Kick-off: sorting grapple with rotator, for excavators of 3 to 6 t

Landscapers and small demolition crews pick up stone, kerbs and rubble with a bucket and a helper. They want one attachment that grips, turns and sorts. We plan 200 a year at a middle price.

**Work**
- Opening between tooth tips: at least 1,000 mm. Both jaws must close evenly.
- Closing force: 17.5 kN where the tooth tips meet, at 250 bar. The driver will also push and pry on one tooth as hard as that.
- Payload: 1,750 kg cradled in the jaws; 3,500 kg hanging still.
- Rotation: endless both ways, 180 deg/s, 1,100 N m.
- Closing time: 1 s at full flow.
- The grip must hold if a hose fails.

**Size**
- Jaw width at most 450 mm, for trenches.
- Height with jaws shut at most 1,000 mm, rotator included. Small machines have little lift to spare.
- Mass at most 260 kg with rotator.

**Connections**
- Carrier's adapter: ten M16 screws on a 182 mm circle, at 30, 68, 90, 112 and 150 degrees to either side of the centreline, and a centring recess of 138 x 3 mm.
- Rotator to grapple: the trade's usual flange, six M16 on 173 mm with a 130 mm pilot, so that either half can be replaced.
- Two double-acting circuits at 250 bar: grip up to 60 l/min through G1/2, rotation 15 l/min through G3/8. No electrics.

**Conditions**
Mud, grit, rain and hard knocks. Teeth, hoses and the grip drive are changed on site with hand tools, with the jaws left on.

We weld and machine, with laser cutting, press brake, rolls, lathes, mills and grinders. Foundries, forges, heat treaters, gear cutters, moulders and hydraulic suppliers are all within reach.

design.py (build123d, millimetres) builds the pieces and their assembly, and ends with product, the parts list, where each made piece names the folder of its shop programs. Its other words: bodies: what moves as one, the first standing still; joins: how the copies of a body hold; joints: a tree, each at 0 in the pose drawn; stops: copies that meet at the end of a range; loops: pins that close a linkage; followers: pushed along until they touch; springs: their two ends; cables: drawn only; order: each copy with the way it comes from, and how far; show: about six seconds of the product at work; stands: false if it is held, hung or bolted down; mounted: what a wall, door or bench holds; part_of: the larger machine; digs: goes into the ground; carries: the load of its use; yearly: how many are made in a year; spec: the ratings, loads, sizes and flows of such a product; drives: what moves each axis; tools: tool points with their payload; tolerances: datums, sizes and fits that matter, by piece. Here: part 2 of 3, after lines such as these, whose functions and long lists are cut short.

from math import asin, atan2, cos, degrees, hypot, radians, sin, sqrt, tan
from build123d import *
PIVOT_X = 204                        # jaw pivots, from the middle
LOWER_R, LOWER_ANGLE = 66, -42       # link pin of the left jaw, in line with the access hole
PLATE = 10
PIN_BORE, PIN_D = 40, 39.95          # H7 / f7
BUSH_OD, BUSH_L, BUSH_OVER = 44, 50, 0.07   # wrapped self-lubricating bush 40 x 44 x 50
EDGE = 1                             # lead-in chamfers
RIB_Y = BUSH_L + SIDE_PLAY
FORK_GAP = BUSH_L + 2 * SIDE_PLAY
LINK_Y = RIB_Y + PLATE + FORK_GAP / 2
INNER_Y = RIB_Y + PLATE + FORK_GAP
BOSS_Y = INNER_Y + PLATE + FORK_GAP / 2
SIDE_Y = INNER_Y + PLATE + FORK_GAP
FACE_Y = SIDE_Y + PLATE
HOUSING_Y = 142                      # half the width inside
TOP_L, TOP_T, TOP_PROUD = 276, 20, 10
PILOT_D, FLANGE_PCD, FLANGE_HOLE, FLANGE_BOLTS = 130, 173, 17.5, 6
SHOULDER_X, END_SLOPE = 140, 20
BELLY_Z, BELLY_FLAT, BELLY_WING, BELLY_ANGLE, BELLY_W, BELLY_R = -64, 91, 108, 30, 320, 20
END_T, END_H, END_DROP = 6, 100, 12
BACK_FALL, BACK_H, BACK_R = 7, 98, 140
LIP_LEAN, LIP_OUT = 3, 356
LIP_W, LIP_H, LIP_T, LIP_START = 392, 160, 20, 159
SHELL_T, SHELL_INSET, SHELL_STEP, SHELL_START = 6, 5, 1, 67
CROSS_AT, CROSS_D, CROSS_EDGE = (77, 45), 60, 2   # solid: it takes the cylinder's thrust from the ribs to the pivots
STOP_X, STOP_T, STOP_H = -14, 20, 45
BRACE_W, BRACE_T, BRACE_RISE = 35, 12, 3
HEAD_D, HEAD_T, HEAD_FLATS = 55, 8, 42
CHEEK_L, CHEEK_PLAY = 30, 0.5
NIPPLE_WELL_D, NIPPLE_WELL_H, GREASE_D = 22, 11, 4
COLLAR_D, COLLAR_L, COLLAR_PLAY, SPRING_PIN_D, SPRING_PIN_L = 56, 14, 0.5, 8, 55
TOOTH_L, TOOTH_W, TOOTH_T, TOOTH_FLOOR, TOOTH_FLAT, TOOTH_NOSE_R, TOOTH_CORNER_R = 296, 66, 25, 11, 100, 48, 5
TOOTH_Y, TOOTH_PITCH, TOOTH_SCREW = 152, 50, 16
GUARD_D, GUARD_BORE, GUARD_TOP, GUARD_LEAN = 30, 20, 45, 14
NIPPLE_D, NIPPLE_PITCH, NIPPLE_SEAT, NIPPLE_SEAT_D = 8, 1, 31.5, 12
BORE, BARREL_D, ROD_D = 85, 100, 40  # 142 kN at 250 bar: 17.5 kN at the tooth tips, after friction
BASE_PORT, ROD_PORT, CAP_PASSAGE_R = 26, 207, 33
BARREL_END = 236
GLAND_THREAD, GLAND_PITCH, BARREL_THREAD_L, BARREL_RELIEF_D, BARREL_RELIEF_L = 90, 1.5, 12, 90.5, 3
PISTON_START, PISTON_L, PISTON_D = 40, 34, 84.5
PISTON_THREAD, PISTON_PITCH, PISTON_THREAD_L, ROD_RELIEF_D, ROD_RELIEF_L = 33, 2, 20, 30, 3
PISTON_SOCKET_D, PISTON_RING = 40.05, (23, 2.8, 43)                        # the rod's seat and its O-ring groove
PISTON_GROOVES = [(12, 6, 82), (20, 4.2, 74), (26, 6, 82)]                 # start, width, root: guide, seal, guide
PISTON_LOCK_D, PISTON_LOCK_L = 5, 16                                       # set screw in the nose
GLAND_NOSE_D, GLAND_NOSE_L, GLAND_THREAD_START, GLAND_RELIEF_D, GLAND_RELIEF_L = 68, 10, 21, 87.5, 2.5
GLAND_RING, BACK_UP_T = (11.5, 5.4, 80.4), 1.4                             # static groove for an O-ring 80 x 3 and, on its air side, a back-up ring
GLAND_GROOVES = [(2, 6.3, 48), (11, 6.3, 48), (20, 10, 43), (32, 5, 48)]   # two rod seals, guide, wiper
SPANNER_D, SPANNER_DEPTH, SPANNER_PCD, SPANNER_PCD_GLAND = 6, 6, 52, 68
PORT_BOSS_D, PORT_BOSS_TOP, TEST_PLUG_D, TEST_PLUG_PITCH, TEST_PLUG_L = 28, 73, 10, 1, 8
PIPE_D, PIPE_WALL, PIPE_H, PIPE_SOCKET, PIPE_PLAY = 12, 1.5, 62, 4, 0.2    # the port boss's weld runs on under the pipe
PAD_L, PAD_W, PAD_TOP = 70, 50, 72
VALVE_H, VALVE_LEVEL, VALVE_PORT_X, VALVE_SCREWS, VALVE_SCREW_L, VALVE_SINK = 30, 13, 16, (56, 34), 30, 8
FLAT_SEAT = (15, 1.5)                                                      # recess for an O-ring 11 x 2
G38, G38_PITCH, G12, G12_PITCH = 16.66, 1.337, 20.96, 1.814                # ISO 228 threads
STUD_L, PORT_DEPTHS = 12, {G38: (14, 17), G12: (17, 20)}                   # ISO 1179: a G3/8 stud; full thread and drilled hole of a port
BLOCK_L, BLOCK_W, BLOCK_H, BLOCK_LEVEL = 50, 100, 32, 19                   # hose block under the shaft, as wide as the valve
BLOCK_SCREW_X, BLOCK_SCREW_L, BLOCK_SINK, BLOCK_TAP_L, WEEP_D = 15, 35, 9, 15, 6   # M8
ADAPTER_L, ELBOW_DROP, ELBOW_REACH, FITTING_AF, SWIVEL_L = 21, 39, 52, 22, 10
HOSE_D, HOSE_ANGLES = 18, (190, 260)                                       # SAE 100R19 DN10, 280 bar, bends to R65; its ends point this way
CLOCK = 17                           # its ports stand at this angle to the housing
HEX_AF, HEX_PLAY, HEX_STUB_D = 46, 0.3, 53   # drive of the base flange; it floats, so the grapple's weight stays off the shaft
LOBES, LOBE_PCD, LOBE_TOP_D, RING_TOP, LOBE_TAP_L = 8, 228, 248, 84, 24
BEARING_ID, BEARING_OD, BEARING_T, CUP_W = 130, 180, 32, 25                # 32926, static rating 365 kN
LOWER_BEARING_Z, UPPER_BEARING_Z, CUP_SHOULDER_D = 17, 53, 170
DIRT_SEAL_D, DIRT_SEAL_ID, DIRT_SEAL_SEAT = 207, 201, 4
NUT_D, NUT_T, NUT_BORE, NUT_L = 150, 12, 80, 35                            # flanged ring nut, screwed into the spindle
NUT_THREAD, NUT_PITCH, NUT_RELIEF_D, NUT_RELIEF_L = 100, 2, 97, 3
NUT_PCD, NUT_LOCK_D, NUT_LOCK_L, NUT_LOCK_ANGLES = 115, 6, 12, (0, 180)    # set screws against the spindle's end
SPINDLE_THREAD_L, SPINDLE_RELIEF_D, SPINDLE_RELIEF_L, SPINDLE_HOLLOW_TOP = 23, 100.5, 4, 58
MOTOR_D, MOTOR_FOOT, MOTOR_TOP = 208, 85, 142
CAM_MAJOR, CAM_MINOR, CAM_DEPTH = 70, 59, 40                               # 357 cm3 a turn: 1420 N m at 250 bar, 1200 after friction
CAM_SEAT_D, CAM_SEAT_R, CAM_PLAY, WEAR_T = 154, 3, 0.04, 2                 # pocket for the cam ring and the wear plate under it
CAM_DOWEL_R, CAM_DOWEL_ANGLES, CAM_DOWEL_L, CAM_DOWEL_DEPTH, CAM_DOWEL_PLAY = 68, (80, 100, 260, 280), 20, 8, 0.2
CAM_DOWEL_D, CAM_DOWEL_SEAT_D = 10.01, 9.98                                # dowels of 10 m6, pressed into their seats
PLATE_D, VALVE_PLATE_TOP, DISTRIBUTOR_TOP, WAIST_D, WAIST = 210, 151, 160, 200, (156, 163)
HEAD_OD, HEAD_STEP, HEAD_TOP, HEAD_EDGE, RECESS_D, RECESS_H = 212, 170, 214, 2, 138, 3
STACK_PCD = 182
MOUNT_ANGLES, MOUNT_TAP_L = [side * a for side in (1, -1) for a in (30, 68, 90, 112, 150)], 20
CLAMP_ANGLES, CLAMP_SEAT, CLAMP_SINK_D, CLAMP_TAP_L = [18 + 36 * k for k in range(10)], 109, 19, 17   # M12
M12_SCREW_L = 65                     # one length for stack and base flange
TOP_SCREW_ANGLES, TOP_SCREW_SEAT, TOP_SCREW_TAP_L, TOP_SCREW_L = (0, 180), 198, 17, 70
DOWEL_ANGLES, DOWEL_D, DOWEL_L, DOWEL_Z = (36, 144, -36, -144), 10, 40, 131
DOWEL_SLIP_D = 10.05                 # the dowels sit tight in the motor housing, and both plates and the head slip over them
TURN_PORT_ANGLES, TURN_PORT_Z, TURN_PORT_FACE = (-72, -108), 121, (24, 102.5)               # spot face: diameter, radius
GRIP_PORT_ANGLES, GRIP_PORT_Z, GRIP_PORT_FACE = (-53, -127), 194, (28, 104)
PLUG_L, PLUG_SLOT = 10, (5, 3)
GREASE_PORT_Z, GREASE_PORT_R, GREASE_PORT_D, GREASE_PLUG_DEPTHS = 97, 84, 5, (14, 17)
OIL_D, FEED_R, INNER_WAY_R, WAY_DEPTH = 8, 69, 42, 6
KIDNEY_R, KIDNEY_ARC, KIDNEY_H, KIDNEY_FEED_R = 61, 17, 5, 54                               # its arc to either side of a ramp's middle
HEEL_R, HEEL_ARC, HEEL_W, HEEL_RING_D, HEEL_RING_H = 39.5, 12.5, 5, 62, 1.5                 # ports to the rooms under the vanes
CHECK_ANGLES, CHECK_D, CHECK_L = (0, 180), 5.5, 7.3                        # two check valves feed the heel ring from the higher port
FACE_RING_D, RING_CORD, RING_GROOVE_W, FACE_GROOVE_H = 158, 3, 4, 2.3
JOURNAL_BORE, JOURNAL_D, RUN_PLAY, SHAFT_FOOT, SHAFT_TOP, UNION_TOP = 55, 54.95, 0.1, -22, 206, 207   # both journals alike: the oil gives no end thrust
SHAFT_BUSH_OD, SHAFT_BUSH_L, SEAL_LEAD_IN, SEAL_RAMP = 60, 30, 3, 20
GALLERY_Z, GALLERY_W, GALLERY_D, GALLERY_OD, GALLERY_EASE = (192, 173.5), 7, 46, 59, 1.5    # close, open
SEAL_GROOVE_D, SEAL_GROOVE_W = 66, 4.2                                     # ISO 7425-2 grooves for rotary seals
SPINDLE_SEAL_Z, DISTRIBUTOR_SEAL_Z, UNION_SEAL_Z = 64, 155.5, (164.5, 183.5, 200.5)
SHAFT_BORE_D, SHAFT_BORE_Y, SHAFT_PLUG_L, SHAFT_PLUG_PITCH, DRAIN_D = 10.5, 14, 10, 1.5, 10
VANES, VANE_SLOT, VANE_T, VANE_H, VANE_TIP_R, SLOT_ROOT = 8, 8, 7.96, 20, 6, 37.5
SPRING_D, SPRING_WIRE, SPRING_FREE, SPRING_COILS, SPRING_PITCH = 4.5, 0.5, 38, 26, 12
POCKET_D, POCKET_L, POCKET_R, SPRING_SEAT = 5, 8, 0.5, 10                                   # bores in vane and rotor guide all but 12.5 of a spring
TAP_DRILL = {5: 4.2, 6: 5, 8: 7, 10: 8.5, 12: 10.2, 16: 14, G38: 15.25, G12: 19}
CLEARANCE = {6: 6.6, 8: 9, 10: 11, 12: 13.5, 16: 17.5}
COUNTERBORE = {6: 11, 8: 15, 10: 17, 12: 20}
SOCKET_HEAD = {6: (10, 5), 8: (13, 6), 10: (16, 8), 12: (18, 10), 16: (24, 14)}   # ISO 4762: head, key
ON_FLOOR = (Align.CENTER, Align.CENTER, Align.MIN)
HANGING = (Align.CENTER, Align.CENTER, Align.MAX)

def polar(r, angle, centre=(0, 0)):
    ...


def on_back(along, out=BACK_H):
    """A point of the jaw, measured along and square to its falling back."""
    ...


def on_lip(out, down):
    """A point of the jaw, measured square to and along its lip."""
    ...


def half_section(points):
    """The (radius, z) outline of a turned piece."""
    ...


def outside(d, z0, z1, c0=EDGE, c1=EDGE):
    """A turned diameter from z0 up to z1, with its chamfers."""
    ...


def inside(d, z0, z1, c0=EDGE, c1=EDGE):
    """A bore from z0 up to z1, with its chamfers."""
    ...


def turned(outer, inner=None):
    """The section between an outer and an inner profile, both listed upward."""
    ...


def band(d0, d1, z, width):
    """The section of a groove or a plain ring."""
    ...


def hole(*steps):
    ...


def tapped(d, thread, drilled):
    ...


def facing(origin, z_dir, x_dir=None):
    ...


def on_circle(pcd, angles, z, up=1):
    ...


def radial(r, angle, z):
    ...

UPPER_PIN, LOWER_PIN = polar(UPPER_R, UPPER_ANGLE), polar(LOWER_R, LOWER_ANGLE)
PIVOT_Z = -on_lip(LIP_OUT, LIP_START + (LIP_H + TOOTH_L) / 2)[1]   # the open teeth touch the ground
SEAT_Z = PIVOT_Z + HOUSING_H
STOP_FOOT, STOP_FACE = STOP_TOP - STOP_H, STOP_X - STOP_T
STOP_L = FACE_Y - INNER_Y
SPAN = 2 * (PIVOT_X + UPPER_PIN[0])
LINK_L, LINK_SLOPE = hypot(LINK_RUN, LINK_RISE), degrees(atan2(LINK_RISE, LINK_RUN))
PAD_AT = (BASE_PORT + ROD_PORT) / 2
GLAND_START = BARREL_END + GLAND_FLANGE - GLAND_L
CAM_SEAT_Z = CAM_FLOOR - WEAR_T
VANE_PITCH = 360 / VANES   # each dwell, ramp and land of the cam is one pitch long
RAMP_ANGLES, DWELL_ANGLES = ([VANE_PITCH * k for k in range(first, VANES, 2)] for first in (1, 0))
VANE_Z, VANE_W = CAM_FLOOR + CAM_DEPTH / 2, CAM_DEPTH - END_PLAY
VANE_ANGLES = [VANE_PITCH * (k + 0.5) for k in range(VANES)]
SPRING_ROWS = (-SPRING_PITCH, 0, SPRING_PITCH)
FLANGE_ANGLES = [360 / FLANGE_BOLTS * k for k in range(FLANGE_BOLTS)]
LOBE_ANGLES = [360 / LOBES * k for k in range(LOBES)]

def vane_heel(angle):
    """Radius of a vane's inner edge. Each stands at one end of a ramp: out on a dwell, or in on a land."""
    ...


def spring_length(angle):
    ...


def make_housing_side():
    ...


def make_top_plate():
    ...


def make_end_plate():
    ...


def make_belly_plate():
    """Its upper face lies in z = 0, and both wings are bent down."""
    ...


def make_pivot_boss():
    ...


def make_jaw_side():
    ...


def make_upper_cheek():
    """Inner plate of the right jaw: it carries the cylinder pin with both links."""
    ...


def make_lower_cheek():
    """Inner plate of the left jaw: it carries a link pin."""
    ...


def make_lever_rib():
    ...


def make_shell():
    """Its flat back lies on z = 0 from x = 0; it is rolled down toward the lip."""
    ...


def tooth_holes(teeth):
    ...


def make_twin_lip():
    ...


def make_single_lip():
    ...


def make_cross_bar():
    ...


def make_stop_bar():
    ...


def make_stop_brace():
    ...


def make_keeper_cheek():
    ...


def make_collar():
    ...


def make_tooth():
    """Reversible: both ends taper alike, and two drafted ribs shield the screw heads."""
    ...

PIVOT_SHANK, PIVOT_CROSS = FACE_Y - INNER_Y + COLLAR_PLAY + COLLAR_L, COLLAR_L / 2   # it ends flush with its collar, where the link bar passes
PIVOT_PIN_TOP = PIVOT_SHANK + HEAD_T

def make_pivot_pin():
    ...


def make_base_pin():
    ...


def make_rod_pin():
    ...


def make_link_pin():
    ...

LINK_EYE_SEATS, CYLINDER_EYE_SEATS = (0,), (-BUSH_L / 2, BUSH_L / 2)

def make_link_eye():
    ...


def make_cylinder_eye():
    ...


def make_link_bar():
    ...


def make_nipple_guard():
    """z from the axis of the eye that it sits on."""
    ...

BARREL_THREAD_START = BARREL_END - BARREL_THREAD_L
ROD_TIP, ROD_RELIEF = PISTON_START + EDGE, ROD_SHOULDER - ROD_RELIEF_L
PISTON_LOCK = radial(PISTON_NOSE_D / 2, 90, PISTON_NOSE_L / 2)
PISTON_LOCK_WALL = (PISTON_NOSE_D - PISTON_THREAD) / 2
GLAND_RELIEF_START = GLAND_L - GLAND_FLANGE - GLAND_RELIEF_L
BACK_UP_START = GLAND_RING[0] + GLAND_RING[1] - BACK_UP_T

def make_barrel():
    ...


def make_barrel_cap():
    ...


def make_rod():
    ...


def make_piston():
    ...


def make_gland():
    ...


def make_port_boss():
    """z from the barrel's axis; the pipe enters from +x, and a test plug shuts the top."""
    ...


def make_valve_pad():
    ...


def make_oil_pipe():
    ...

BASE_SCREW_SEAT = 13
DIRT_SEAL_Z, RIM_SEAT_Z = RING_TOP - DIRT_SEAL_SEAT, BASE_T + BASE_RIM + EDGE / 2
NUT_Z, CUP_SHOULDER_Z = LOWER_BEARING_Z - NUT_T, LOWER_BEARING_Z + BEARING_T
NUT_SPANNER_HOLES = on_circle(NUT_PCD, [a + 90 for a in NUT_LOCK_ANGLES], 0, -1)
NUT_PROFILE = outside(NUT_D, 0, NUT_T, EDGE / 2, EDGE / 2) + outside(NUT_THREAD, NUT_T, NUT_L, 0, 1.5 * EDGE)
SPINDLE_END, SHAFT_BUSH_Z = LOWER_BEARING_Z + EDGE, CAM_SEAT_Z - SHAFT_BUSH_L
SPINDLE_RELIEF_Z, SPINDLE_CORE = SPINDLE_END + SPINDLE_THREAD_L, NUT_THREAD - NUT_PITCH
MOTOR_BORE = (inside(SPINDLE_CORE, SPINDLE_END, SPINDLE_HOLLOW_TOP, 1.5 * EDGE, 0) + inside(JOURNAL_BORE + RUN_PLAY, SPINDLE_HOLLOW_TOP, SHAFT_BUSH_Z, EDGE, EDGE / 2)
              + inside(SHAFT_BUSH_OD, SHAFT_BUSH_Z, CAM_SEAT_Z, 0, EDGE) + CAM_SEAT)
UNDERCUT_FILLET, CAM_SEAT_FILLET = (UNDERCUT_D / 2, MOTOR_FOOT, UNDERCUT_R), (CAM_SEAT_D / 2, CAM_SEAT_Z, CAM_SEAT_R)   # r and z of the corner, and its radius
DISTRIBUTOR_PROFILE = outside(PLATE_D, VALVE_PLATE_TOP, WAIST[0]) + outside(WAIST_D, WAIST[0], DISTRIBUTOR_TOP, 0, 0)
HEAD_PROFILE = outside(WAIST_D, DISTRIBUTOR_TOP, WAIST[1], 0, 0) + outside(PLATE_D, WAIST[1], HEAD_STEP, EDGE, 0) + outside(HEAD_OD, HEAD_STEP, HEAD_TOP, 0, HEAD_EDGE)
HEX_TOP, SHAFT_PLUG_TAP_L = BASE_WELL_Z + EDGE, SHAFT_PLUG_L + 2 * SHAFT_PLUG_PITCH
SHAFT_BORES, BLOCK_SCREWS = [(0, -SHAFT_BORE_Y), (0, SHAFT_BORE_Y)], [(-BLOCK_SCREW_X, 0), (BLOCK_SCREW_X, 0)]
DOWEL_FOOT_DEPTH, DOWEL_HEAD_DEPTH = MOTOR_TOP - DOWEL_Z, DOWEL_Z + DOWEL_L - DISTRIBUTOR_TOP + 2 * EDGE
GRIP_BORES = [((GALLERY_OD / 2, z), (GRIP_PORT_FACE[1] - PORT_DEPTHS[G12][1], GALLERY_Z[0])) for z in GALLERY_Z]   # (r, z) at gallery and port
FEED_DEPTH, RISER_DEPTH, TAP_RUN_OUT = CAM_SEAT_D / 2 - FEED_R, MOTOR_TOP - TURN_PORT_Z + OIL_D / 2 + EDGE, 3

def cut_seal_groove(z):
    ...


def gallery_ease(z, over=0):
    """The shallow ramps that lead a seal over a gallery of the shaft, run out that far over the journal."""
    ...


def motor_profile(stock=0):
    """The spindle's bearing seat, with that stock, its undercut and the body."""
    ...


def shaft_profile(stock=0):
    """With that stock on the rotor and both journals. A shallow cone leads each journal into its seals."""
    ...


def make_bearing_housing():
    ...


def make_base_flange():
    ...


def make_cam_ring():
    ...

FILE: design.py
def port(face, thread, wall):
    """A spot-faced pipe port, from a round wall of that diameter."""
    sunk, (tapped_to, drilled_to) = wall / 2 - face[1], PORT_DEPTHS[thread]
    return hole((face[0], sunk), (thread, sunk + tapped_to), (TAP_DRILL[thread], sunk + drilled_to))


def make_motor_housing():
    with BuildPart() as housing:
        revolve(turned(motor_profile(), MOTOR_BORE), Axis.Z)
        for r, z, radius in (UNDERCUT_FILLET, CAM_SEAT_FILLET):   # the grapple hangs on the floor between these corners
            fillet(housing.edges().filter_by(GeomType.CIRCLE).sort_by_distance((r, 0, z))[0], radius)
        revolve(band(SPINDLE_CORE, NUT_THREAD, SPINDLE_END, SPINDLE_THREAD_L), Axis.Z, mode=Mode.SUBTRACT)   # M100 x 2
        revolve(band(SPINDLE_CORE, SPINDLE_RELIEF_D, SPINDLE_RELIEF_Z, SPINDLE_RELIEF_L), Axis.Z, mode=Mode.SUBTRACT)
        revolve(cut_seal_groove(SPINDLE_SEAL_Z), Axis.Z, mode=Mode.SUBTRACT)
        with Locations(*on_circle(STACK_PCD, CLAMP_ANGLES, MOTOR_FOOT, -1)):
            add(hole((CLAMP_SINK_D, CLAMP_SEAT - MOTOR_FOOT), (CLEARANCE[12], MOTOR_TOP)), mode=Mode.SUBTRACT)
        with Locations(*on_circle(STACK_PCD, TOP_SCREW_ANGLES, MOTOR_TOP)):
            add(tapped(10, TOP_SCREW_TAP_L, TOP_SCREW_TAP_L + TAP_RUN_OUT), mode=Mode.SUBTRACT)
        with Locations(*on_circle(STACK_PCD, DOWEL_ANGLES, MOTOR_TOP)):
            Hole(DOWEL_D / 2, DOWEL_FOOT_DEPTH)
        with Locations(*on_circle(2 * CAM_DOWEL_R, CAM_DOWEL_ANGLES, CAM_SEAT_Z)):
            Hole(CAM_DOWEL_SEAT_D / 2, CAM_DOWEL_DEPTH)
        with Locations(*[radial(MOTOR_D / 2, a, TURN_PORT_Z) for a in TURN_PORT_ANGLES]):   # G3/8
            add(port(TURN_PORT_FACE, G38, MOTOR_D), mode=Mode.SUBTRACT)
            Hole(OIL_D / 2, MOTOR_D / 4)
        with Locations(radial(MOTOR_D / 2, 0, GREASE_PORT_Z)):   # fills the bearings' room
            add(tapped(10, *GREASE_PLUG_DEPTHS), mode=Mode.SUBTRACT)
            Hole(GREASE_PORT_D / 2, MOTOR_D / 2 - GREASE_PORT_R + GREASE_D / 2)
        with Locations((GREASE_PORT_R, 0, MOTOR_FOOT)):
            Hole(GREASE_D / 2, GREASE_PORT_Z - MOTOR_FOOT)
    return housing.part


def stack_holes():
    """Screw and dowel holes through the two plates of the stack."""
    with BuildSketch() as sketch:
        for d, angles in ((CLEARANCE[12], CLAMP_ANGLES), (CLEARANCE[10], TOP_SCREW_ANGLES), (DOWEL_SLIP_D, DOWEL_ANGLES)):
            with Locations(*[polar(STACK_PCD / 2, a) for a in angles]):
                Circle(d / 2)
    return sketch.sketch


def arc_way(r, start, end, width=OIL_D):
    with BuildSketch() as sketch:
        SlotArc(Edge.make_three_point_arc(polar(r, start), polar(r, (start + end) / 2), polar(r, end)), width)
    return sketch.sketch


def radial_way(angle, r0, r1, width=OIL_D):
    with BuildSketch() as sketch, Locations(polar((r0 + r1) / 2, angle)):
        SlotCenterToCenter(abs(r1 - r0), width, rotation=angle)
    return sketch.sketch


def ramp_ports():
    """A kidney over each ramp, joined to a heel port: a vane that slides has the same oil at both ends."""
    ways = [way for a in RAMP_ANGLES for way in (arc_way(KIDNEY_R, a - KIDNEY_ARC, a + KIDNEY_ARC), radial_way(a, HEEL_R + EDGE, KIDNEY_R, HEEL_W),
                                                 arc_way(HEEL_R, a - HEEL_ARC, a + HEEL_ARC, HEEL_W))]
    with BuildSketch() as sketch:
        add(ways)
    return sketch.sketch


def heel_ring():
    """A ring round the shaft with a heel port at each dwell and land, where a vane stands still and must seal."""
    ways = [way for a in DWELL_ANGLES for way in (arc_way(HEEL_R, a - HEEL_ARC, a + HEEL_ARC, HEEL_W), radial_way(a, JOURNAL_BORE / 2, HEEL_R - EDGE, HEEL_W))]
    with BuildSketch() as sketch:
        Circle(HEEL_RING_D / 2)
        add(ways)
    return sketch.sketch


def make_wear_plate():
    """It mirrors the valve plate's ports, so that the oil presses alike on both faces of the rotor. Notches in its rim take the cam's dowels."""
    notches = [radial_way(a, CAM_DOWEL_R, CAM_SEAT_D / 2, DOWEL_D + CAM_DOWEL_PLAY) for a in CAM_DOWEL_ANGLES]
    with BuildPart() as plate:
        with BuildSketch():
            Circle(CAM_SEAT_D / 2 - CAM_SEAT_R - EDGE / 2)
            add([ramp_ports(), heel_ring(), *notches], mode=Mode.SUBTRACT)
        extrude(amount=WEAR_T, dir=(0, 0, 1))
    return plate.part


VALVE_PLATE_HOLES = [polar(FEED_R, a) for a in TURN_PORT_ANGLES] + [polar(KIDNEY_FEED_R, a) for a in RAMP_ANGLES]


def make_valve_plate():
    with BuildPart() as plate:
        revolve(turned(outside(PLATE_D, MOTOR_TOP, VALVE_PLATE_TOP), inside(JOURNAL_BORE, MOTOR_TOP, VALVE_PLATE_TOP, 0, 0)), Axis.Z)
        extrude(stack_holes(), HEAD_TOP, mode=Mode.SUBTRACT)
        extrude(Plane.XY.offset(MOTOR_TOP) * ramp_ports(), KIDNEY_H, dir=(0, 0, 1), mode=Mode.SUBTRACT)
        extrude(Plane.XY.offset(MOTOR_TOP) * heel_ring(), HEEL_RING_H, dir=(0, 0, 1), mode=Mode.SUBTRACT)
        with Locations(*VALVE_PLATE_HOLES):
            Hole(OIL_D / 2, HEAD_TOP)
        with Locations(*on_circle(2 * INNER_WAY_R, CHECK_ANGLES, MOTOR_TOP)):
            Hole(CHECK_D / 2)
    return plate.part


# Each oil way of the distributor: its radius, the angles that it runs through, and how far a stub reaches at each:
# to the riser, to two opposite kidneys, and to a check valve.
OIL_WAYS = [(INNER_WAY_R, {TURN_PORT_ANGLES[0]: FEED_R, -VANE_PITCH: KIDNEY_FEED_R, CHECK_ANGLES[0]: INNER_WAY_R, 180 - VANE_PITCH: KIDNEY_FEED_R}),
            (FEED_R, {TURN_PORT_ANGLES[1]: FEED_R, VANE_PITCH - 180: KIDNEY_FEED_R, -CHECK_ANGLES[1]: INNER_WAY_R, VANE_PITCH - 360: KIDNEY_FEED_R})]


def make_distributor():
    ways = [arc_way(r, min(stubs), max(stubs)) for r, stubs in OIL_WAYS] + [radial_way(a, r, end) for r, stubs in OIL_WAYS for a, end in stubs.items() if end != r]
    with BuildPart() as plate:
        revolve(turned(DISTRIBUTOR_PROFILE, inside(JOURNAL_BORE, VALVE_PLATE_TOP, DISTRIBUTOR_TOP, EDGE / 2, 0)), Axis.Z)
        revolve(cut_seal_groove(DISTRIBUTOR_SEAL_Z), Axis.Z, mode=Mode.SUBTRACT)
        extrude(stack_holes(), HEAD_TOP, mode=Mode.SUBTRACT)
        revolve(band(FACE_RING_D - RING_GROOVE_W, FACE_RING_D + RING_GROOVE_W, VALVE_PLATE_TOP, FACE_GROOVE_H), Axis.Z, mode=Mode.SUBTRACT)
        for way in ways:
            extrude(Plane.XY.offset(VALVE_PLATE_TOP) * way, WAY_DEPTH, dir=(0, 0, 1), mode=Mode.SUBTRACT)
    return plate.part


def grip_bore(angle, gallery, mouth):
    """Place and depth of the hole from a grip port's floor to its gallery."""
    start, end = (Vector(*polar(r, angle), z) for r, z in (mouth, gallery))
    return facing(start, start - end), (start - end).length + OIL_D / 2


def make_rotator_head():
    with BuildPart() as head:
        revolve(turned(HEAD_PROFILE), Axis.Z)
        revolve(turned(inside(JOURNAL_BORE, DISTRIBUTOR_TOP, UNION_TOP, EDGE / 2, 0)), Axis.Z, mode=Mode.SUBTRACT)
        for z in GALLERY_Z:
            revolve(band(JOURNAL_BORE, GALLERY_OD, z - GALLERY_W / 2, GALLERY_W), Axis.Z, mode=Mode.SUBTRACT)
        for z in UNION_SEAL_Z:
            revolve(cut_seal_groove(z), Axis.Z, mode=Mode.SUBTRACT)
        with Locations((0, 0, HEAD_TOP)):
            Hole(RECESS_D / 2, RECESS_H)
        with Locations(*on_circle(STACK_PCD, MOUNT_ANGLES, HEAD_TOP)):   # M16, for the carrier's adapter
            add(tapped(16, MOUNT_TAP_L, MOUNT_TAP_L + TAP_RUN_OUT), mode=Mode.SUBTRACT)
        with Locations(*on_circle(STACK_PCD, TOP_SCREW_ANGLES, HEAD_TOP)):
            CounterBoreHole(CLEARANCE[10] / 2, COUNTERBORE[10] / 2, HEAD_TOP - TOP_SCREW_SEAT)
        with Locations(*on_circle(STACK_PCD, CLAMP_ANGLES, DISTRIBUTOR_TOP, -1)):
            add(tapped(12, CLAMP_TAP_L, CLAMP_TAP_L + TAP_RUN_OUT), mode=Mode.SUBTRACT)
        with Locations(*on_circle(STACK_PCD, DOWEL_ANGLES, DISTRIBUTOR_TOP, -1)):
            Hole(DOWEL_SLIP_D / 2, DOWEL_HEAD_DEPTH)
        for angle, ends in zip(GRIP_PORT_ANGLES, GRIP_BORES):
            with Locations(radial(HEAD_OD / 2, angle, GRIP_PORT_Z)):   # G1/2
                add(port(GRIP_PORT_FACE, G12, HEAD_OD), mode=Mode.SUBTRACT)
            place, depth = grip_bore(angle, *ends)
            with Locations(place):
                Hole(OIL_D / 2, depth)
    return head.part


def make_rotor_shaft():
    with BuildPart() as shaft:
        revolve(turned(shaft_profile()), Axis.Z)
        for z in GALLERY_Z:
            revolve(half_section(gallery_ease(z, EDGE)), Axis.Z, mode=Mode.SUBTRACT)
            revolve(band(GALLERY_D, JOURNAL_BORE, z - GALLERY_W / 2, GALLERY_W), Axis.Z, mode=Mode.SUBTRACT)
        with BuildSketch(Plane.XY.offset(SHAFT_FOOT)):
            Circle(JOURNAL_BORE)
            RegularPolygon((HEX_AF - HEX_PLAY) / 2, 6, major_radius=False, mode=Mode.SUBTRACT)
        extrude(amount=HEX_TOP - SHAFT_FOOT, mode=Mode.SUBTRACT)
        with Locations(*[radial(SLOT_ROOT, CLOCK + a, VANE_Z) for a in VANE_ANGLES]):
            Box(CAM_DEPTH, VANE_SLOT, CAM_MINOR, align=ON_FLOOR, mode=Mode.SUBTRACT)
            with GridLocations(SPRING_PITCH, 0, len(SPRING_ROWS), 1):
                Hole(POCKET_D / 2, SPRING_SEAT)
        with Locations(*[(*at, SHAFT_TOP) for at in SHAFT_BORES]):
            add(hole((12, SHAFT_PLUG_TAP_L), (SHAFT_BORE_D, SHAFT_TOP - SHAFT_FOOT)), mode=Mode.SUBTRACT)
        Hole(DRAIN_D / 2)   # drains the room over the shaft into the housing
        with Locations(*[facing((*at, SHAFT_FOOT), (0, 0, -1)) for at in BLOCK_SCREWS]):
            add(tapped(8, BLOCK_TAP_L, BLOCK_TAP_L + TAP_RUN_OUT), mode=Mode.SUBTRACT)
        with Locations(*[radial(JOURNAL_BORE / 2, a, z) for a, z in zip((-90, 90), GALLERY_Z)]):
            Hole(OIL_D / 2, JOURNAL_BORE / 2 - SHAFT_BORE_Y)
    return shaft.part


BLOCK_PORTS = [facing((0, side * BLOCK_W / 2, -BLOCK_LEVEL), (0, side, 0)) for side in (-1, 1)]
BLOCK_WAY_L = (BLOCK_W + OIL_D) / 2 - SHAFT_BORE_Y + EDGE


def make_hose_block():
    """Its top lies on the shaft's foot. It passes through the housing's pilot, and turns both bores outward."""
    with BuildPart() as block:
        Box(BLOCK_L, BLOCK_W, BLOCK_H, align=HANGING)
        with Locations(*SHAFT_BORES):
            add(hole(FLAT_SEAT, (OIL_D, BLOCK_LEVEL)), mode=Mode.SUBTRACT)
        with Locations(*BLOCK_PORTS):   # G3/8
            add(tapped(G38, *PORT_DEPTHS[G38]), mode=Mode.SUBTRACT)
            Hole(OIL_D / 2, BLOCK_WAY_L)
        with Locations(*[facing((*at, -BLOCK_H), (0, 0, -1)) for at in BLOCK_SCREWS]):
            CounterBoreHole(CLEARANCE[8] / 2, COUNTERBORE[8] / 2, BLOCK_SINK)
        Hole(WEEP_D / 2)
    return block.part


def make_vane():
    """x along the rotor's axis, z outward from its heel."""
    with BuildPart() as vane:
        with BuildSketch(Plane.YZ):
            SlotOverall(2 * VANE_H, 2 * VANE_TIP_R, rotation=90)
            Rectangle(VANE_T, VANE_H, align=(Align.CENTER, Align.MIN), mode=Mode.INTERSECT)
        extrude(amount=VANE_W / 2, both=True)
        with GridLocations(SPRING_PITCH, 0, len(SPRING_ROWS), 1):
            Hole(POCKET_D / 2, POCKET_L)
        fillet(vane.edges().filter_by(GeomType.CIRCLE).filter_by_position(Axis.Z, POCKET_L - EDGE, POCKET_L + EDGE), POCKET_R)
    return vane.part


def coil(length):
    with BuildPart() as spring:
        revolve(band(SPRING_D - 2 * SPRING_WIRE, SPRING_D, 0, length), Axis.Z)
    return spring.part


def make_vane_spring():
    return coil(spring_length(VANE_ANGLES[0]))


def make_pressed_vane_spring():
    return coil(spring_length(VANE_ANGLES[1]))


def make_spindle_nut():
    with BuildPart() as nut:
        revolve(turned(NUT_PROFILE, inside(NUT_BORE, 0, NUT_L)), Axis.Z)
        revolve(band(NUT_RELIEF_D, NUT_THREAD, NUT_T, NUT_RELIEF_L), Axis.Z, mode=Mode.SUBTRACT)
        with Locations(*NUT_SPANNER_HOLES):
            Hole(SPANNER_D / 2, SPANNER_DEPTH)
        with Locations(*on_circle(NUT_PCD, NUT_LOCK_ANGLES, 0, -1)):
            Hole(NUT_LOCK_D / 2)
    return nut.part


# ================================================================ bought parts
def socket_screw(d, length):
    head, key = SOCKET_HEAD[d]
    with BuildPart() as screw:
        revolve(turned(outside(d, -length, 0, 0.6, 0) + outside(head, 0, d, 0, d / 12)), Axis.Z)
        with BuildSketch(Plane.XY.offset(d)):
            RegularPolygon(key / 2, 6, major_radius=False)
        extrude(amount=-0.55 * d, mode=Mode.SUBTRACT)
    return screw.part


def set_screw(d, length):
    with BuildPart() as screw:
        revolve(turned(outside(d, -length, 0, 0.6, 0)), Axis.Z)
        with BuildSketch():
            RegularPolygon(d / 4, 6, major_radius=False)
        extrude(amount=-0.4 * length, mode=Mode.SUBTRACT)
    return screw.part


def hexagon_bolt(d, length, flats, head):
    with BuildPart() as bolt:
        revolve(turned(outside(d, -length, 0, 0.6, 0)), Axis.Z)
        with BuildSketch():
            RegularPolygon(flats / 2, 6, major_radius=False)
        extrude(amount=head)
    return bolt.part


def plain_ring(bore, d, width):
    with BuildPart() as ring:
        revolve(band(bore, d, 0, width), Axis.Z)
    return ring.part


def split_ring(bore, d, width):
    with BuildPart() as ring:
        revolve(band(bore, d, 0, width), Axis.Z, 345)
    return ring.part


def o_ring(bore, cord):
    with BuildPart() as ring:
        Torus((bore + cord) / 2, cord / 2)
    return ring.part


def dowel(d, length):
    with BuildPart() as pin:
        revolve(turned(outside(d, 0, length)), Axis.Z)
    return pin.part


def make_spring_pin():
    with BuildPart() as pin:
        revolve(turned(outside(SPRING_PIN_D, -SPRING_PIN_L / 2, SPRING_PIN_L / 2), inside(SPRING_PIN_D - 3, -SPRING_PIN_L / 2, SPRING_PIN_L / 2, 0, 0)), Axis.Z)
    return pin.part


def make_bush():
    with BuildPart() as bush:
        revolve(turned(outside(BUSH_OD + BUSH_OVER, -BUSH_L / 2, BUSH_L / 2, 0.6, 0.6), inside(PIN_BORE, -BUSH_L / 2, BUSH_L / 2, 0.4, 0.4)), Axis.Z)
        with Locations(radial(BUSH_OD / 2, 0, 0)):
            Hole(NIPPLE_D / 2, PLATE)
    return bush.part


def make_shaft_bush():
    with BuildPart() as bush:
        revolve(turned(outside(SHAFT_BUSH_OD + BUSH_OVER, 0, SHAFT_BUSH_L, 0.6, 0.6), inside(JOURNAL_BORE, 0, SHAFT_BUSH_L, 0.4, 0.4)), Axis.Z)
    return bush.part


def make_grease_nipple():
    with BuildPart() as nipple:
        revolve(turned(outside(NIPPLE_D, -5.5, 0, 0.5, 0) + [(2.4, 0), (2.4, 6), (3.25, 7.5), (3.25, 8.5), (2, 10)]), Axis.Z)
        with BuildSketch():
            RegularPolygon(4.5, 6, major_radius=False)
        extrude(amount=3)
    return nipple.part


def port_plug(thread, face):
    """A slotted plastic plug that lies flush in a port's spot face."""
    with BuildPart() as plug:
        revolve(turned(outside(thread, -PLUG_L, 0, EDGE, 0) + outside(face - EDGE, 0, 1.5, 0, EDGE / 2)), Axis.Z)
        with Locations((0, 0, 1.5)):
            Box(face, *PLUG_SLOT, align=HANGING, mode=Mode.SUBTRACT)
    return plug.part


def make_bearing_cup():
    """Its back lies on z = 0; the cone's back is at z = BEARING_T."""
    with BuildPart() as cup:
        revolve(turned(outside(BEARING_OD, 0, CUP_W), [(81, 0), (87.25, CUP_W)]), Axis.Z)
    return cup.part


def make_bearing_cone():
    """Inner ring with its rollers and cage."""
    with BuildPart() as cone:
        revolve(turned([(71, 0), (71, 2), (81.45, 2), (86.95, 24), (76.5, 27), (76.5, BEARING_T)], inside(BEARING_ID, 0, BEARING_T, 1.5, 2)), Axis.Z)
    return cone.part


VALVE_PORTS = [facing((0, side * BLOCK_W / 2, VALVE_LEVEL), (0, side, 0)) for side in (-1, 1)]


def make_holding_valve():
    """Vented counterbalance valve for a flat pad: it locks the closing oil in, and relieves it at 320 bar. Its cartridge is solid"""
    floor = BLOCK_W / 2 - PORT_DEPTHS[G38][1]
    with BuildPart() as valve:
        Box(PAD_L, BLOCK_W, VALVE_H, align=ON_FLOOR)
        with BuildSketch(Plane.YZ.offset(-PAD_L / 2)), Locations((0, VALVE_H / 2)):
            RegularPolygon(FITTING_AF / 2, 6, major_radius=False)
        extrude(amount=-10)
        with Locations(radial(PAD_L / 2, 180, VALVE_H / 2)):   # capped adjuster
            Cylinder(7, 22, align=ON_FLOOR)
        with Locations((0, 0, VALVE_H)), GridLocations(*VALVE_SCREWS, 2, 2):
            CounterBoreHole(CLEARANCE[6] / 2, COUNTERBORE[6] / 2, VALVE_SINK)
        with Locations(*VALVE_PORTS):
            add(tapped(G38, *PORT_DEPTHS[G38]), mode=Mode.SUBTRACT)
        with BuildSketch(Plane.XY.offset(VALVE_LEVEL)), PolarLocations(0, 2):
            SlotCenterPoint((VALVE_PORT_X / 2, -floor / 2), (VALVE_PORT_X, 0), OIL_D)
        extrude(amount=OIL_D / 2, both=True, mode=Mode.SUBTRACT)
        with Locations(*on_circle(2 * VALVE_PORT_X, (0, 180), 0, -1)):
            add(hole(FLAT_SEAT, (OIL_D - EDGE, VALVE_LEVEL)), mode=Mode.SUBTRACT)
    return valve.part


def make_hose_adapter():
    """A stud with a soft seal points to -z, and a 60 degree cone nipple to +z."""
    with BuildPart() as adapter:
        revolve(turned(outside(G38, -STUD_L, ADAPTER_L)), Axis.Z)
        with BuildSketch():
            RegularPolygon(FITTING_AF / 2, 6, major_radius=False)
        extrude(amount=ADAPTER_L - STUD_L)
        Hole(OIL_D / 2)
    return adapter.part

def make_hose_elbow():
    """Its seat lies on z = 0, and its ferrule points to +x."""
    bend, ferrule = 20, 28
    with BuildPart() as elbow:
        with BuildLine(Plane.XZ) as way:
            FilletPolyline((0, 0), (0, ELBOW_DROP), (ELBOW_REACH, ELBOW_DROP), radius=bend)
        with BuildSketch():
            Circle(6.5)
            Circle(OIL_D / 2, mode=Mode.SUBTRACT)
        sweep(path=way.wire())
        with BuildSketch(Plane.XY.offset(-SWIVEL_L)):
            RegularPolygon(FITTING_AF / 2, 6, major_radius=False)
            Circle(5, mode=Mode.SUBTRACT)
        extrude(amount=SWIVEL_L + 6)
        Cylinder(G38 / 2, SWIVEL_L, align=HANGING, mode=Mode.SUBTRACT)
        with BuildSketch(Plane.YZ.offset(ELBOW_REACH)), Locations((0, ELBOW_DROP)):
            Circle(HOSE_D / 2 + 2)
            Circle(5, mode=Mode.SUBTRACT)
        extrude(amount=-ferrule)
    return elbow.part


# ================================================================ places
RIGHT, LEFT = Location((PIVOT_X, 0, PIVOT_Z)), Location((-PIVOT_X, 0, PIVOT_Z), (0, 0, 180))
JAWS, HOUSING = (RIGHT, LEFT), Location((0, 0, PIVOT_Z))
SEAT = Location((0, 0, SEAT_Z))
STACK = SEAT * Rot(Z=CLOCK)
PIN_Z = PIVOT_Z + UPPER_PIN[1]
CYLINDER = facing((SPAN / 2, 0, PIN_Z), (-1, 0, 0), (0, 0, 1))
PAD = Location((SPAN / 2 - PAD_AT, 0, PIN_Z))
VALVE = PAD * Pos(Z=PAD_TOP)
SIDES = (-1, 1)


def both_sides(inner, thickness, at=(0, 0)):
    """Upright places for a flat piece, at inner from the middle plane on either side."""
    return [Location((at[0], y, at[1]), (90, 0, 0)) for y in (-inner, inner + thickness)]


def across(at, y, way, turn=0):
    """A place on a pin's axis: z runs across the grapple that way, and x stands at turn from outward."""
    x, z = polar(1, turn)
    return facing((at[0], y, at[1]), (0, way, 0), (x, 0, z))


def in_profile(at, angle):
    """A place in the middle plane, its x at that angle from outward."""
    return Location((at[0], 0, at[1]), (0, -angle, 0))


LIP_FACE = in_profile(on_lip(LIP_OUT, LIP_START + LIP_H / 2), LIP_LEAN - 90)
TEETH = [jaw * LIP_FACE * Pos(Y=y) for jaw, y in ((RIGHT, -TOOTH_Y), (RIGHT, TOOTH_Y), (LEFT, 0))]
PIVOTS = [jaw * across((0, 0), side * (FACE_Y - PIVOT_SHANK), side) for jaw in JAWS for side in SIDES]
PLAIN_PINS = ([RIGHT * across(UPPER_PIN, INNER_Y + PLATE + COLLAR_L + EDGE, -1, 90), LEFT * across(UPPER_PIN, -RIB_Y - PLATE - COLLAR_L - EDGE, 1, 90)]
              + [LEFT * across(LOWER_PIN, side * (RIB_Y - COLLAR_L - EDGE), side, LOWER_ANGLE) for side in SIDES])
COLLARS = [pin * Rot(Z=90) for pin in PIVOTS] + [pin * Pos(Z=EDGE) for pin in PLAIN_PINS]
BOSSES = [jaw * across((0, 0), side * BOSS_Y, side, 90) for jaw in JAWS for side in SIDES]
LINKS = [RIGHT * across(polar(-LINK_L / 2, LINK_SLOPE, UPPER_PIN), side * LINK_Y, -1, LINK_SLOPE) for side in SIDES]
LINK_EYES = [link * Location((end * LINK_L / 2, 0, 0), (0, 0, turn)) for link in LINKS for end, turn in ((1, 90), (-1, 180))]
CYLINDER_EYES = [jaw * across(UPPER_PIN, 0, 1, 90 - GUARD_LEAN) for jaw in JAWS]
EYE_SEATS = LINK_EYES + [place * Pos(Z=z) for place in CYLINDER_EYES for z in CYLINDER_EYE_SEATS]
GUARDS = [seat * Rot(Y=90) for seat in EYE_SEATS]
PORT_BOSSES = [PAD * Rot(Z=turn) * Pos(X=BASE_PORT - PAD_AT) for turn in (180, 0)]
END_PLATES = [SEAT * Rot(Z=turn) * facing((TOP_L / 2, 0, -END_DROP), (cos(radians(END_SLOPE)), 0, sin(radians(END_SLOPE))), (0, 1, 0)) for turn in (0, 180)]
BEARINGS = [STACK * Pos(Z=UPPER_BEARING_Z), STACK * Location((0, 0, CUP_SHOULDER_Z), (180, 0, 0))]
SPRING_SEATS = {angle: [STACK * radial(SLOT_ROOT - SPRING_SEAT, angle, VANE_Z + z) for z in SPRING_ROWS] for angle in VANE_ANGLES}
VANES_OUT = [a for a in VANE_ANGLES if vane_heel(a) >= vane_heel(0)]
VANES_IN = [a for a in VANE_ANGLES if a not in VANES_OUT]
BLOCK = SEAT * Pos(Z=SHAFT_FOOT)
ADAPTERS = [body * across((0, z), side * BLOCK_W / 2, side, angle)
            for body, z, angle in zip((BLOCK, VALVE), (-BLOCK_LEVEL, VALVE_LEVEL), HOSE_ANGLES) for side in SIDES]
ELBOWS = [place * Pos(Z=ADAPTER_L) for place in ADAPTERS]
FERRULES = [place * radial(ELBOW_REACH, 0, ELBOW_DROP) for place in ELBOWS]
FLANGE_BOLT_SEATS = [SEAT * place for place in on_circle(FLANGE_PCD, FLANGE_ANGLES, -TOP_T, -1)]
WASHER_T = 3
SEAL_SQUEEZE, DIRT_SEAL_SQUEEZE, GLIDE_W = 0.7, 1, 3.1


def copies(piece, places):
    return [place * piece for place in places]


if __name__ == "__main__":
    assembly = Compound(children=[
        STACK * make_rotator_head(),  # Rotator head-1
        STACK * make_distributor(),  # Distributor-1
        STACK * make_valve_plate(),  # Valve plate-1
        STACK * make_motor_housing(),  # Motor housing-1
        STACK * make_cam_ring(),  # Cam ring-1
        STACK * Pos(Z=CAM_SEAT_Z) * make_wear_plate(),  # Wear plate-1
        *copies(dowel(CAM_DOWEL_D, CAM_DOWEL_L), [STACK * p for p in on_circle(2 * CAM_DOWEL_R, CAM_DOWEL_ANGLES, CAM_SEAT_Z - CAM_DOWEL_DEPTH)]),  # Cam dowel
        STACK * Pos(Z=SHAFT_BUSH_Z) * make_shaft_bush(),  # Shaft bush-1
        *copies(plain_ring(JOURNAL_D - 2 * SEAL_SQUEEZE, SEAL_GROOVE_D, GLIDE_W), [STACK * Pos(Z=z - GLIDE_W / 2) for z in (SPINDLE_SEAL_Z, DISTRIBUTOR_SEAL_Z, *UNION_SEAL_Z)]),  # Rotary seal
        STACK * Pos(Z=NUT_Z) * make_spindle_nut(),  # Spindle nut-1
        *copies(set_screw(NUT_LOCK_D, NUT_LOCK_L), [STACK * p for p in on_circle(NUT_PCD, NUT_LOCK_ANGLES, SPINDLE_END - NUT_LOCK_L, -1)]),  # Nut locking screw
        *copies(socket_screw(12, M12_SCREW_L), [STACK * p for p in on_circle(STACK_PCD, CLAMP_ANGLES, CLAMP_SEAT, -1)]),  # Stack screw
        *copies(socket_screw(10, TOP_SCREW_L), [STACK * p for p in on_circle(STACK_PCD, TOP_SCREW_ANGLES, TOP_SCREW_SEAT)]),  # Head screw
        *copies(plain_ring(3, CHECK_D + 0.05, CHECK_L), [STACK * p for p in on_circle(2 * INNER_WAY_R, CHECK_ANGLES, VALVE_PLATE_TOP - CHECK_L)]),  # Check valve
        *copies(dowel(DOWEL_D, DOWEL_L), [STACK * p for p in on_circle(STACK_PCD, DOWEL_ANGLES, DOWEL_Z)]),  # Dowel
        *copies(o_ring(FACE_RING_D - RING_CORD, RING_CORD), [STACK * Pos(Z=z) for z in (MOTOR_TOP - FACE_GROOVE_H / 2, VALVE_PLATE_TOP + FACE_GROOVE_H / 2)]),  # Plate O-ring
        *copies(port_plug(G12, GRIP_PORT_FACE[0]), [STACK * radial(GRIP_PORT_FACE[1], a, GRIP_PORT_Z) for a in GRIP_PORT_ANGLES]),  # Grip port plug
        *copies(port_plug(G38, TURN_PORT_FACE[0]), [STACK * radial(TURN_PORT_FACE[1], a, TURN_PORT_Z) for a in TURN_PORT_ANGLES]),  # Rotation port plug
        STACK * radial(MOTOR_D / 2 - EDGE, 0, GREASE_PORT_Z) * set_screw(10, 10),  # Grease plug-1
        *copies(make_bearing_cone(), BEARINGS),  # Bearing cone
        *copies(make_bearing_cup(), BEARINGS),  # Bearing cup
        STACK * make_bearing_housing(),  # Bearing housing-1
        STACK * Pos(Z=DIRT_SEAL_Z) * plain_ring(DIRT_SEAL_ID, DIRT_SEAL_D + 0.4, MOTOR_FOOT - DIRT_SEAL_Z + DIRT_SEAL_SQUEEZE),  # Dirt seal-1
        SEAT * make_base_flange(),  # Base flange-1
        *copies(socket_screw(12, M12_SCREW_L), [STACK * p for p in on_circle(LOBE_PCD, LOBE_ANGLES, BASE_SCREW_SEAT, -1)]),  # Base screw
        SEAT * make_rotor_shaft(),  # Rotor shaft-1
        *copies(set_screw(12, SHAFT_PLUG_L), [SEAT * Pos(*at, SHAFT_TOP) for at in SHAFT_BORES]),  # Shaft plug
        *copies(make_vane(), [STACK * radial(vane_heel(a), a, VANE_Z) for a in VANE_ANGLES]),  # Vane
        *copies(make_vane_spring(), [p for a in VANES_OUT for p in SPRING_SEATS[a]]),  # Vane spring
        *copies(make_pressed_vane_spring(), [p for a in VANES_IN for p in SPRING_SEATS[a]]),  # Pressed vane spring
        BLOCK * make_hose_block(),  # Hose block-1
        *copies(o_ring(11, 2), [BLOCK * Pos(*at, -FLAT_SEAT[1] / 2) for at in SHAFT_BORES]),  # Block O-ring
        *copies(socket_screw(8, BLOCK_SCREW_L), [BLOCK * facing((*at, BLOCK_SINK - BLOCK_H), (0, 0, -1)) for at in BLOCK_SCREWS]),  # Block screw

        SEAT * Pos(Z=-TOP_T) * make_top_plate(),  # Top plate-1
        *copies(make_housing_side(), [HOUSING * p for p in both_sides(HOUSING_Y, PLATE)]),  # Housing side
        *copies(make_end_plate(), END_PLATES),  # End plate
        HOUSING * Pos(Z=BELLY_Z) * make_belly_plate(),  # Belly plate-1
        *copies(make_pivot_boss(), BOSSES),  # Pivot boss
        *copies(plain_ring(17, 30, WASHER_T), FLANGE_BOLT_SEATS),  # Flange washer
        *copies(hexagon_bolt(16, 40, 24, 10), [p * Pos(Z=WASHER_T) for p in FLANGE_BOLT_SEATS]),  # Flange bolt

        *copies(make_jaw_side(), [jaw * p for jaw in JAWS for p in both_sides(SIDE_Y, PLATE)]),  # Jaw side
        *copies(make_upper_cheek(), [RIGHT * p for p in both_sides(INNER_Y, PLATE)]),  # Upper cheek
        *copies(make_lower_cheek(), [LEFT * p for p in both_sides(INNER_Y, PLATE)]),  # Lower cheek
        *copies(make_lever_rib(), [jaw * p for jaw in JAWS for p in both_sides(RIB_Y, PLATE)]),  # Lever rib
        *copies(make_shell(), [jaw * in_profile(on_back(SHELL_START), -BACK_FALL) for jaw in JAWS]),  # Shell
        RIGHT * LIP_FACE * Pos(Z=-LIP_T) * make_twin_lip(),  # Twin lip-1
        LEFT * LIP_FACE * Pos(Z=-LIP_T) * make_single_lip(),  # Single lip-1
        *copies(make_cross_bar(), [jaw * across(CROSS_AT, 0, 1) for jaw in JAWS]),  # Cross bar
        *copies(make_stop_bar(), [jaw * p for jaw in JAWS for p in both_sides(INNER_Y, STOP_L, (STOP_FACE, STOP_FOOT))]),  # Stop bar
        *copies(make_stop_brace(), [jaw * p for jaw in JAWS for p in both_sides(INNER_Y + PLATE, FORK_GAP, (STOP_X, STOP_FOOT + BRACE_RISE))]),  # Stop brace
        *copies(make_keeper_cheek(), [p * Pos(side * ((HEAD_FLATS + HEAD_T) / 2 + CHEEK_PLAY), 0, PIVOT_SHANK) for p in PIVOTS for side in SIDES]),  # Keeper cheek
        *copies(make_tooth(), TEETH),  # Tooth
        *copies(socket_screw(TOOTH_SCREW, 30), [p * Pos(*at, TOOTH_FLOOR) for p in TEETH for at in tooth_holes((0,))]),  # Tooth screw

        *copies(make_pivot_pin(), PIVOTS),  # Pivot pin
        PLAIN_PINS[0] * make_base_pin(),  # Base pin-1
        PLAIN_PINS[1] * make_rod_pin(),  # Rod pin-1
        *copies(make_link_pin(), PLAIN_PINS[2:]),  # Link pin
        *copies(make_collar(), COLLARS),  # Collar
        *copies(make_spring_pin(), [p * radial(0, 0, COLLAR_L / 2) for p in COLLARS]),  # Spring pin
        *copies(make_bush(), BOSSES + EYE_SEATS),  # Bush
        *copies(make_grease_nipple(), [p * Pos(Z=PIVOT_PIN_TOP - NIPPLE_WELL_H) for p in PIVOTS] + [p * Pos(Z=NIPPLE_SEAT) for p in GUARDS]),  # Grease nipple
        *copies(make_link_bar(), LINKS),  # Link bar
        *copies(make_link_eye(), LINK_EYES),  # Link eye
        *copies(make_nipple_guard(), GUARDS),  # Nipple guard

        *copies(make_cylinder_eye(), CYLINDER_EYES),  # Cylinder eye
        CYLINDER * make_barrel_cap(),  # Barrel cap-1
        CYLINDER * make_barrel(),  # Barrel-1
        CYLINDER * make_rod(),  # Rod-1
        CYLINDER * Pos(Z=PISTON_START) * make_piston(),  # Piston-1
        *copies(split_ring(PISTON_GROOVES[0][2], BORE - 0.04, 5.8), [CYLINDER * Pos(Z=PISTON_START + g[0] + 0.1) for g in PISTON_GROOVES[::2]]),  # Piston guide ring
        CYLINDER * Pos(Z=PISTON_START + PISTON_GROOVES[1][0] + 0.55) * plain_ring(PISTON_GROOVES[1][2], BORE + 2 * SEAL_SQUEEZE, GLIDE_W),  # Piston seal-1
        CYLINDER * Pos(Z=PISTON_START) * PISTON_LOCK * Pos(Z=PISTON_LOCK_L - PISTON_LOCK_WALL) * set_screw(PISTON_LOCK_D, PISTON_LOCK_L),  # Piston locking screw-1
        CYLINDER * Pos(Z=PISTON_START + PISTON_RING[0] + PISTON_RING[1] / 2) * o_ring(39, 2),  # Piston O-ring-1
        CYLINDER * Pos(Z=GLAND_START) * make_gland(),  # Gland-1
        CYLINDER * Pos(Z=GLAND_START + (GLAND_RING[0] + BACK_UP_START) / 2) * o_ring(80, RING_CORD),  # Gland O-ring-1
        CYLINDER * Pos(Z=GLAND_START + BACK_UP_START) * plain_ring(GLAND_RING[2], BORE, BACK_UP_T),  # Gland back-up ring-1
        CYLINDER * Pos(Z=GLAND_START + GLAND_GROOVES[2][0] + 0.1) * split_ring(ROD_D + 0.04, GLAND_GROOVES[2][2], 9.8),  # Rod guide ring-1
        *copies(plain_ring(ROD_D - 2 * SEAL_SQUEEZE, 48, 4.4), [CYLINDER * Pos(Z=GLAND_START + g[0] + 0.8) for g in GLAND_GROOVES[:2]]),  # Rod seal
        CYLINDER * Pos(Z=GLAND_START + GLAND_GROOVES[3][0] + 0.7) * plain_ring(ROD_D - 2 * SEAL_SQUEEZE, 48, 3.5),  # Wiper-1
        *copies(make_port_boss(), PORT_BOSSES),  # Port boss
        *copies(set_screw(TEST_PLUG_D, TEST_PLUG_L), [p * Pos(Z=PORT_BOSS_TOP) for p in PORT_BOSSES]),  # Test plug
        *copies(make_oil_pipe(), [p * radial(PORT_BOSS_D / 2 - PIPE_SOCKET, 0, PIPE_H) for p in PORT_BOSSES]),  # Oil pipe
        PAD * make_valve_pad(),  # Valve pad-1
        VALVE * make_holding_valve(),  # Holding valve-1
        *copies(o_ring(11, 2), [VALVE * Pos(side * VALVE_PORT_X, 0, FLAT_SEAT[1] / 2) for side in SIDES]),  # Valve O-ring
        *copies(socket_screw(6, VALVE_SCREW_L), [VALVE * Pos(Z=VALVE_H - VALVE_SINK) * p for p in GridLocations(*VALVE_SCREWS, 2, 2)]),  # Valve screw
        *copies(make_hose_adapter(), ADAPTERS),  # Hose adapter
        *copies(make_hose_elbow(), ELBOWS),  # Hose elbow
    ])


# ================================================================ product
def named(piece, *numbers):
    return [f"{piece}-{n}" for n in numbers]


def each(piece, count):
    return named(piece, *range(1, count + 1))


def point(place, z=0, x=0):
    return list((place * Pos(x, 0, z)).position)


def way(place, sign=1):
    return list(Plane(place).z_dir * sign)


def thread(male, d, pitch, z0, z1):
    return {"male": male, "d": d, "pitch": pitch, "from": [0, 0, z0], "to": [0, 0, z1]}


def put(names, direction=None, travel=None, **more):
    names = [names] if isinstance(names, str) else names
    return {"put": names, **({"from": list(direction), "travel": travel} if direction else {}), **more}


def group(name, *steps):
    return {"group": name, "steps": list(steps)}


def joined(kind, first, *others):
    return [[first, other, kind] for other in others]


UP, DOWN, NEAR, FAR, TO_RIGHT, TO_LEFT = (0, 0, 1), (0, 0, -1), (0, -1, 0), (0, 1, 0), (1, 0, 0), (-1, 0, 0)
S355, WEAR, CRMO, C45, IRON = "structural steel S355", "wear steel 450 HB", "alloy steel 42CrMo4", "steel C45", "ductile iron"
BALL_STEEL, TOOL_STEEL, BRONZE = "bearing steel 100Cr6", "tool steel O1", "phosphor bronze"
GREY, LIGHT, DARK, YELLOW, BRIGHT, BLACK = "#74757c paint", "#8b8b8e paint", "#474f55 paint", "#b8b414 plastic", "steel", "blackened steel"

MADE = {
    S355: {GREY: ["Top plate", "Belly plate", "Pivot boss", "Stop bar", "Stop brace", "Keeper cheek", "Collar",
                  "Link bar", "Link eye", "Cylinder eye", "Barrel cap", "Barrel", "Port boss", "Oil pipe", "Valve pad"],
           DARK: ["Nipple guard"], "chrome": ["Rod"], "zinc steel": ["Hose block"]},
    WEAR: {GREY: ["Housing side", "End plate", "Cross bar", "Jaw side", "Upper cheek", "Lower cheek", "Lever rib", "Shell", "Twin lip", "Single lip"]},
    CRMO: {GREY: ["Tooth", "Pivot pin"], DARK: ["Motor housing"], BRIGHT: ["Base pin", "Rod pin", "Link pin", "Rotor shaft", "Spindle nut"]},
    C45: {DARK: ["Base flange"], BRIGHT: ["Piston"]},
    IRON: {LIGHT: ["Rotator head", "Distributor", "Valve plate", "Bearing housing"], GREY: ["Gland"]},
    BALL_STEEL: {BRIGHT: ["Cam ring"]}, TOOL_STEEL: {BRIGHT: ["Vane"]}, BRONZE: {"bronze": ["Wear plate"]},
    "spring steel": {BRIGHT: ["Vane spring", "Pressed vane spring"]},
}
pieces = {name: {"folder": name.lower().replace(" ", "_"), "material": material, "finish": finish}
          for material, finishes in MADE.items() for finish, names in finishes.items() for name in names}
pieces["Rod"]["threads"] = [thread(True, PISTON_THREAD, PISTON_PITCH, ROD_TIP, ROD_RELIEF)]
pieces["Piston"]["threads"] = [thread(False, PISTON_THREAD, PISTON_PITCH, 0, PISTON_THREAD_L)]
pieces["Gland"]["threads"] = [thread(True, GLAND_THREAD, GLAND_PITCH, GLAND_THREAD_START, GLAND_RELIEF_START)]
pieces["Barrel"]["threads"] = [thread(False, GLAND_THREAD, GLAND_PITCH, BARREL_THREAD_START, BARREL_END)]
pieces["Motor housing"]["threads"] = [thread(False, NUT_THREAD, NUT_PITCH, SPINDLE_END, SPINDLE_RELIEF_Z)]
pieces["Spindle nut"]["threads"] = [thread(True, NUT_THREAD, NUT_PITCH, NUT_T + NUT_RELIEF_L, NUT_L)]
ROLLER_BEARING = {"bought": "tapered roller bearing 32926, 130 x 180 x 32", "material": BALL_STEEL, "finish": BRIGHT}
NBR, SEAL, GUIDE = {"material": "rubber NBR"}, {"material": "TPU", "finish": "blue plastic"}, {"material": "phenolic laminate", "finish": "brown plastic", "flexible": True}
FITTING = {"material": "steel", "finish": "zinc steel"}
pieces |= {
    "Nut locking screw": {"bought": "ISO4026 M6x12"}, "Piston locking screw": {"bought": "ISO4026 M5x16"}, "Grease plug": {"bought": "ISO4026 M10x10", "finish": BLACK},
    "Stack screw": {"bought": "ISO4762 M12x65"}, "Head screw": {"bought": "ISO4762 M10x70"}, "Base screw": {"bought": "ISO4762 M12x65"}, "Valve screw": {"bought": "ISO4762 M6x30"},
    "Tooth screw": {"bought": "ISO4762 M16x30", "finish": BLACK}, "Flange bolt": {"bought": "ISO4017 M16x40"}, "Flange washer": {"bought": "ISO7089 M16"},
    "Block screw": {"bought": "ISO4762 M8x35"}, "Dowel": {"bought": "ISO2338 10x40"},
    "Cam dowel": {"bought": "ISO 8734 hardened dowel pin 10 x 20", "material": BALL_STEEL, "finish": BRIGHT, "grams": 12},
    "Check valve": {"bought": "press-in check valve insert 5.5 x 7.3, 280 bar", "material": "stainless steel 304", "finish": BRIGHT, "grams": 1},
    "Plate O-ring": {"bought": "ORING 155x3", **NBR}, "Block O-ring": {"bought": "ORING 11x2", **NBR},
    "Rotary seal": {"bought": "polyurethane rotary glide seal with rubber energiser 55 x 66 x 4.2, 400 bar", **SEAL},
    "Gland O-ring": {"bought": "ORING 80x3", **NBR}, "Piston O-ring": {"bought": "O-ring 39 x 2, NBR 90 Shore A", **NBR}, "Valve O-ring": {"bought": "ORING 11x2", **NBR},
    "Gland back-up ring": {"bought": "scarf-cut PTFE back-up ring 80.4 x 85 x 1.4, 400 bar", **GUIDE, "material": "PTFE"},
    "Dirt seal": {"bought": "face seal ring 201 x 207", "finish": "black rubber", **NBR},
    "Piston seal": {"bought": "piston seal 85 x 74, 400 bar", **SEAL}, "Rod seal": {"bought": "rod seal 40 x 48, 400 bar", **SEAL}, "Wiper": {"bought": "wiper seal 40 x 48", **SEAL},
    "Piston guide ring": {"bought": "split fabric-phenolic guide ring 85 x 82", **GUIDE}, "Rod guide ring": {"bought": "split self-lubricating fabric-phenolic guide ring 40 x 43", **GUIDE},
    "Bearing cone": {**ROLLER_BEARING, "grams": 1650}, "Bearing cup": {**ROLLER_BEARING, "grams": 750},
    "Bush": {"bought": "self-lubricating wrapped bush 40 x 44 x 50", "material": BRONZE, "finish": "bronze", "grams": 105},
    "Shaft bush": {"bought": "wrapped bronze bush 55 x 60 x 30", "material": BRONZE, "finish": "bronze", "grams": 115},
    "Spring pin": {"bought": "ISO 8752 spring pin 8 x 55", "material": "spring steel", "finish": BLACK, "grams": 13},
    "Grease nipple": {"bought": "DIN 71412 A grease nipple M8 x 1", **FITTING, "finish": BLACK, "grams": 4, "threads": [thread(True, NIPPLE_D, NIPPLE_PITCH, 0, -5.5)]},
    "Shaft plug": {"bought": "DIN 906 taper sealing plug M12 x 1.5", **FITTING, "grams": 7, "threads": [thread(True, 12, SHAFT_PLUG_PITCH, 0, -SHAFT_PLUG_L)]},
    "Test plug": {"bought": "DIN 906 taper sealing plug M10 x 1", **FITTING, "grams": 4, "threads": [thread(True, TEST_PLUG_D, TEST_PLUG_PITCH, 0, -TEST_PLUG_L)]},
    "Grip port plug": {"bought": "threaded shipping plug G1/2", "material": "HDPE", "finish": YELLOW, "grams": 4, "threads": [thread(True, G12, G12_PITCH, 0, -PLUG_L)]},
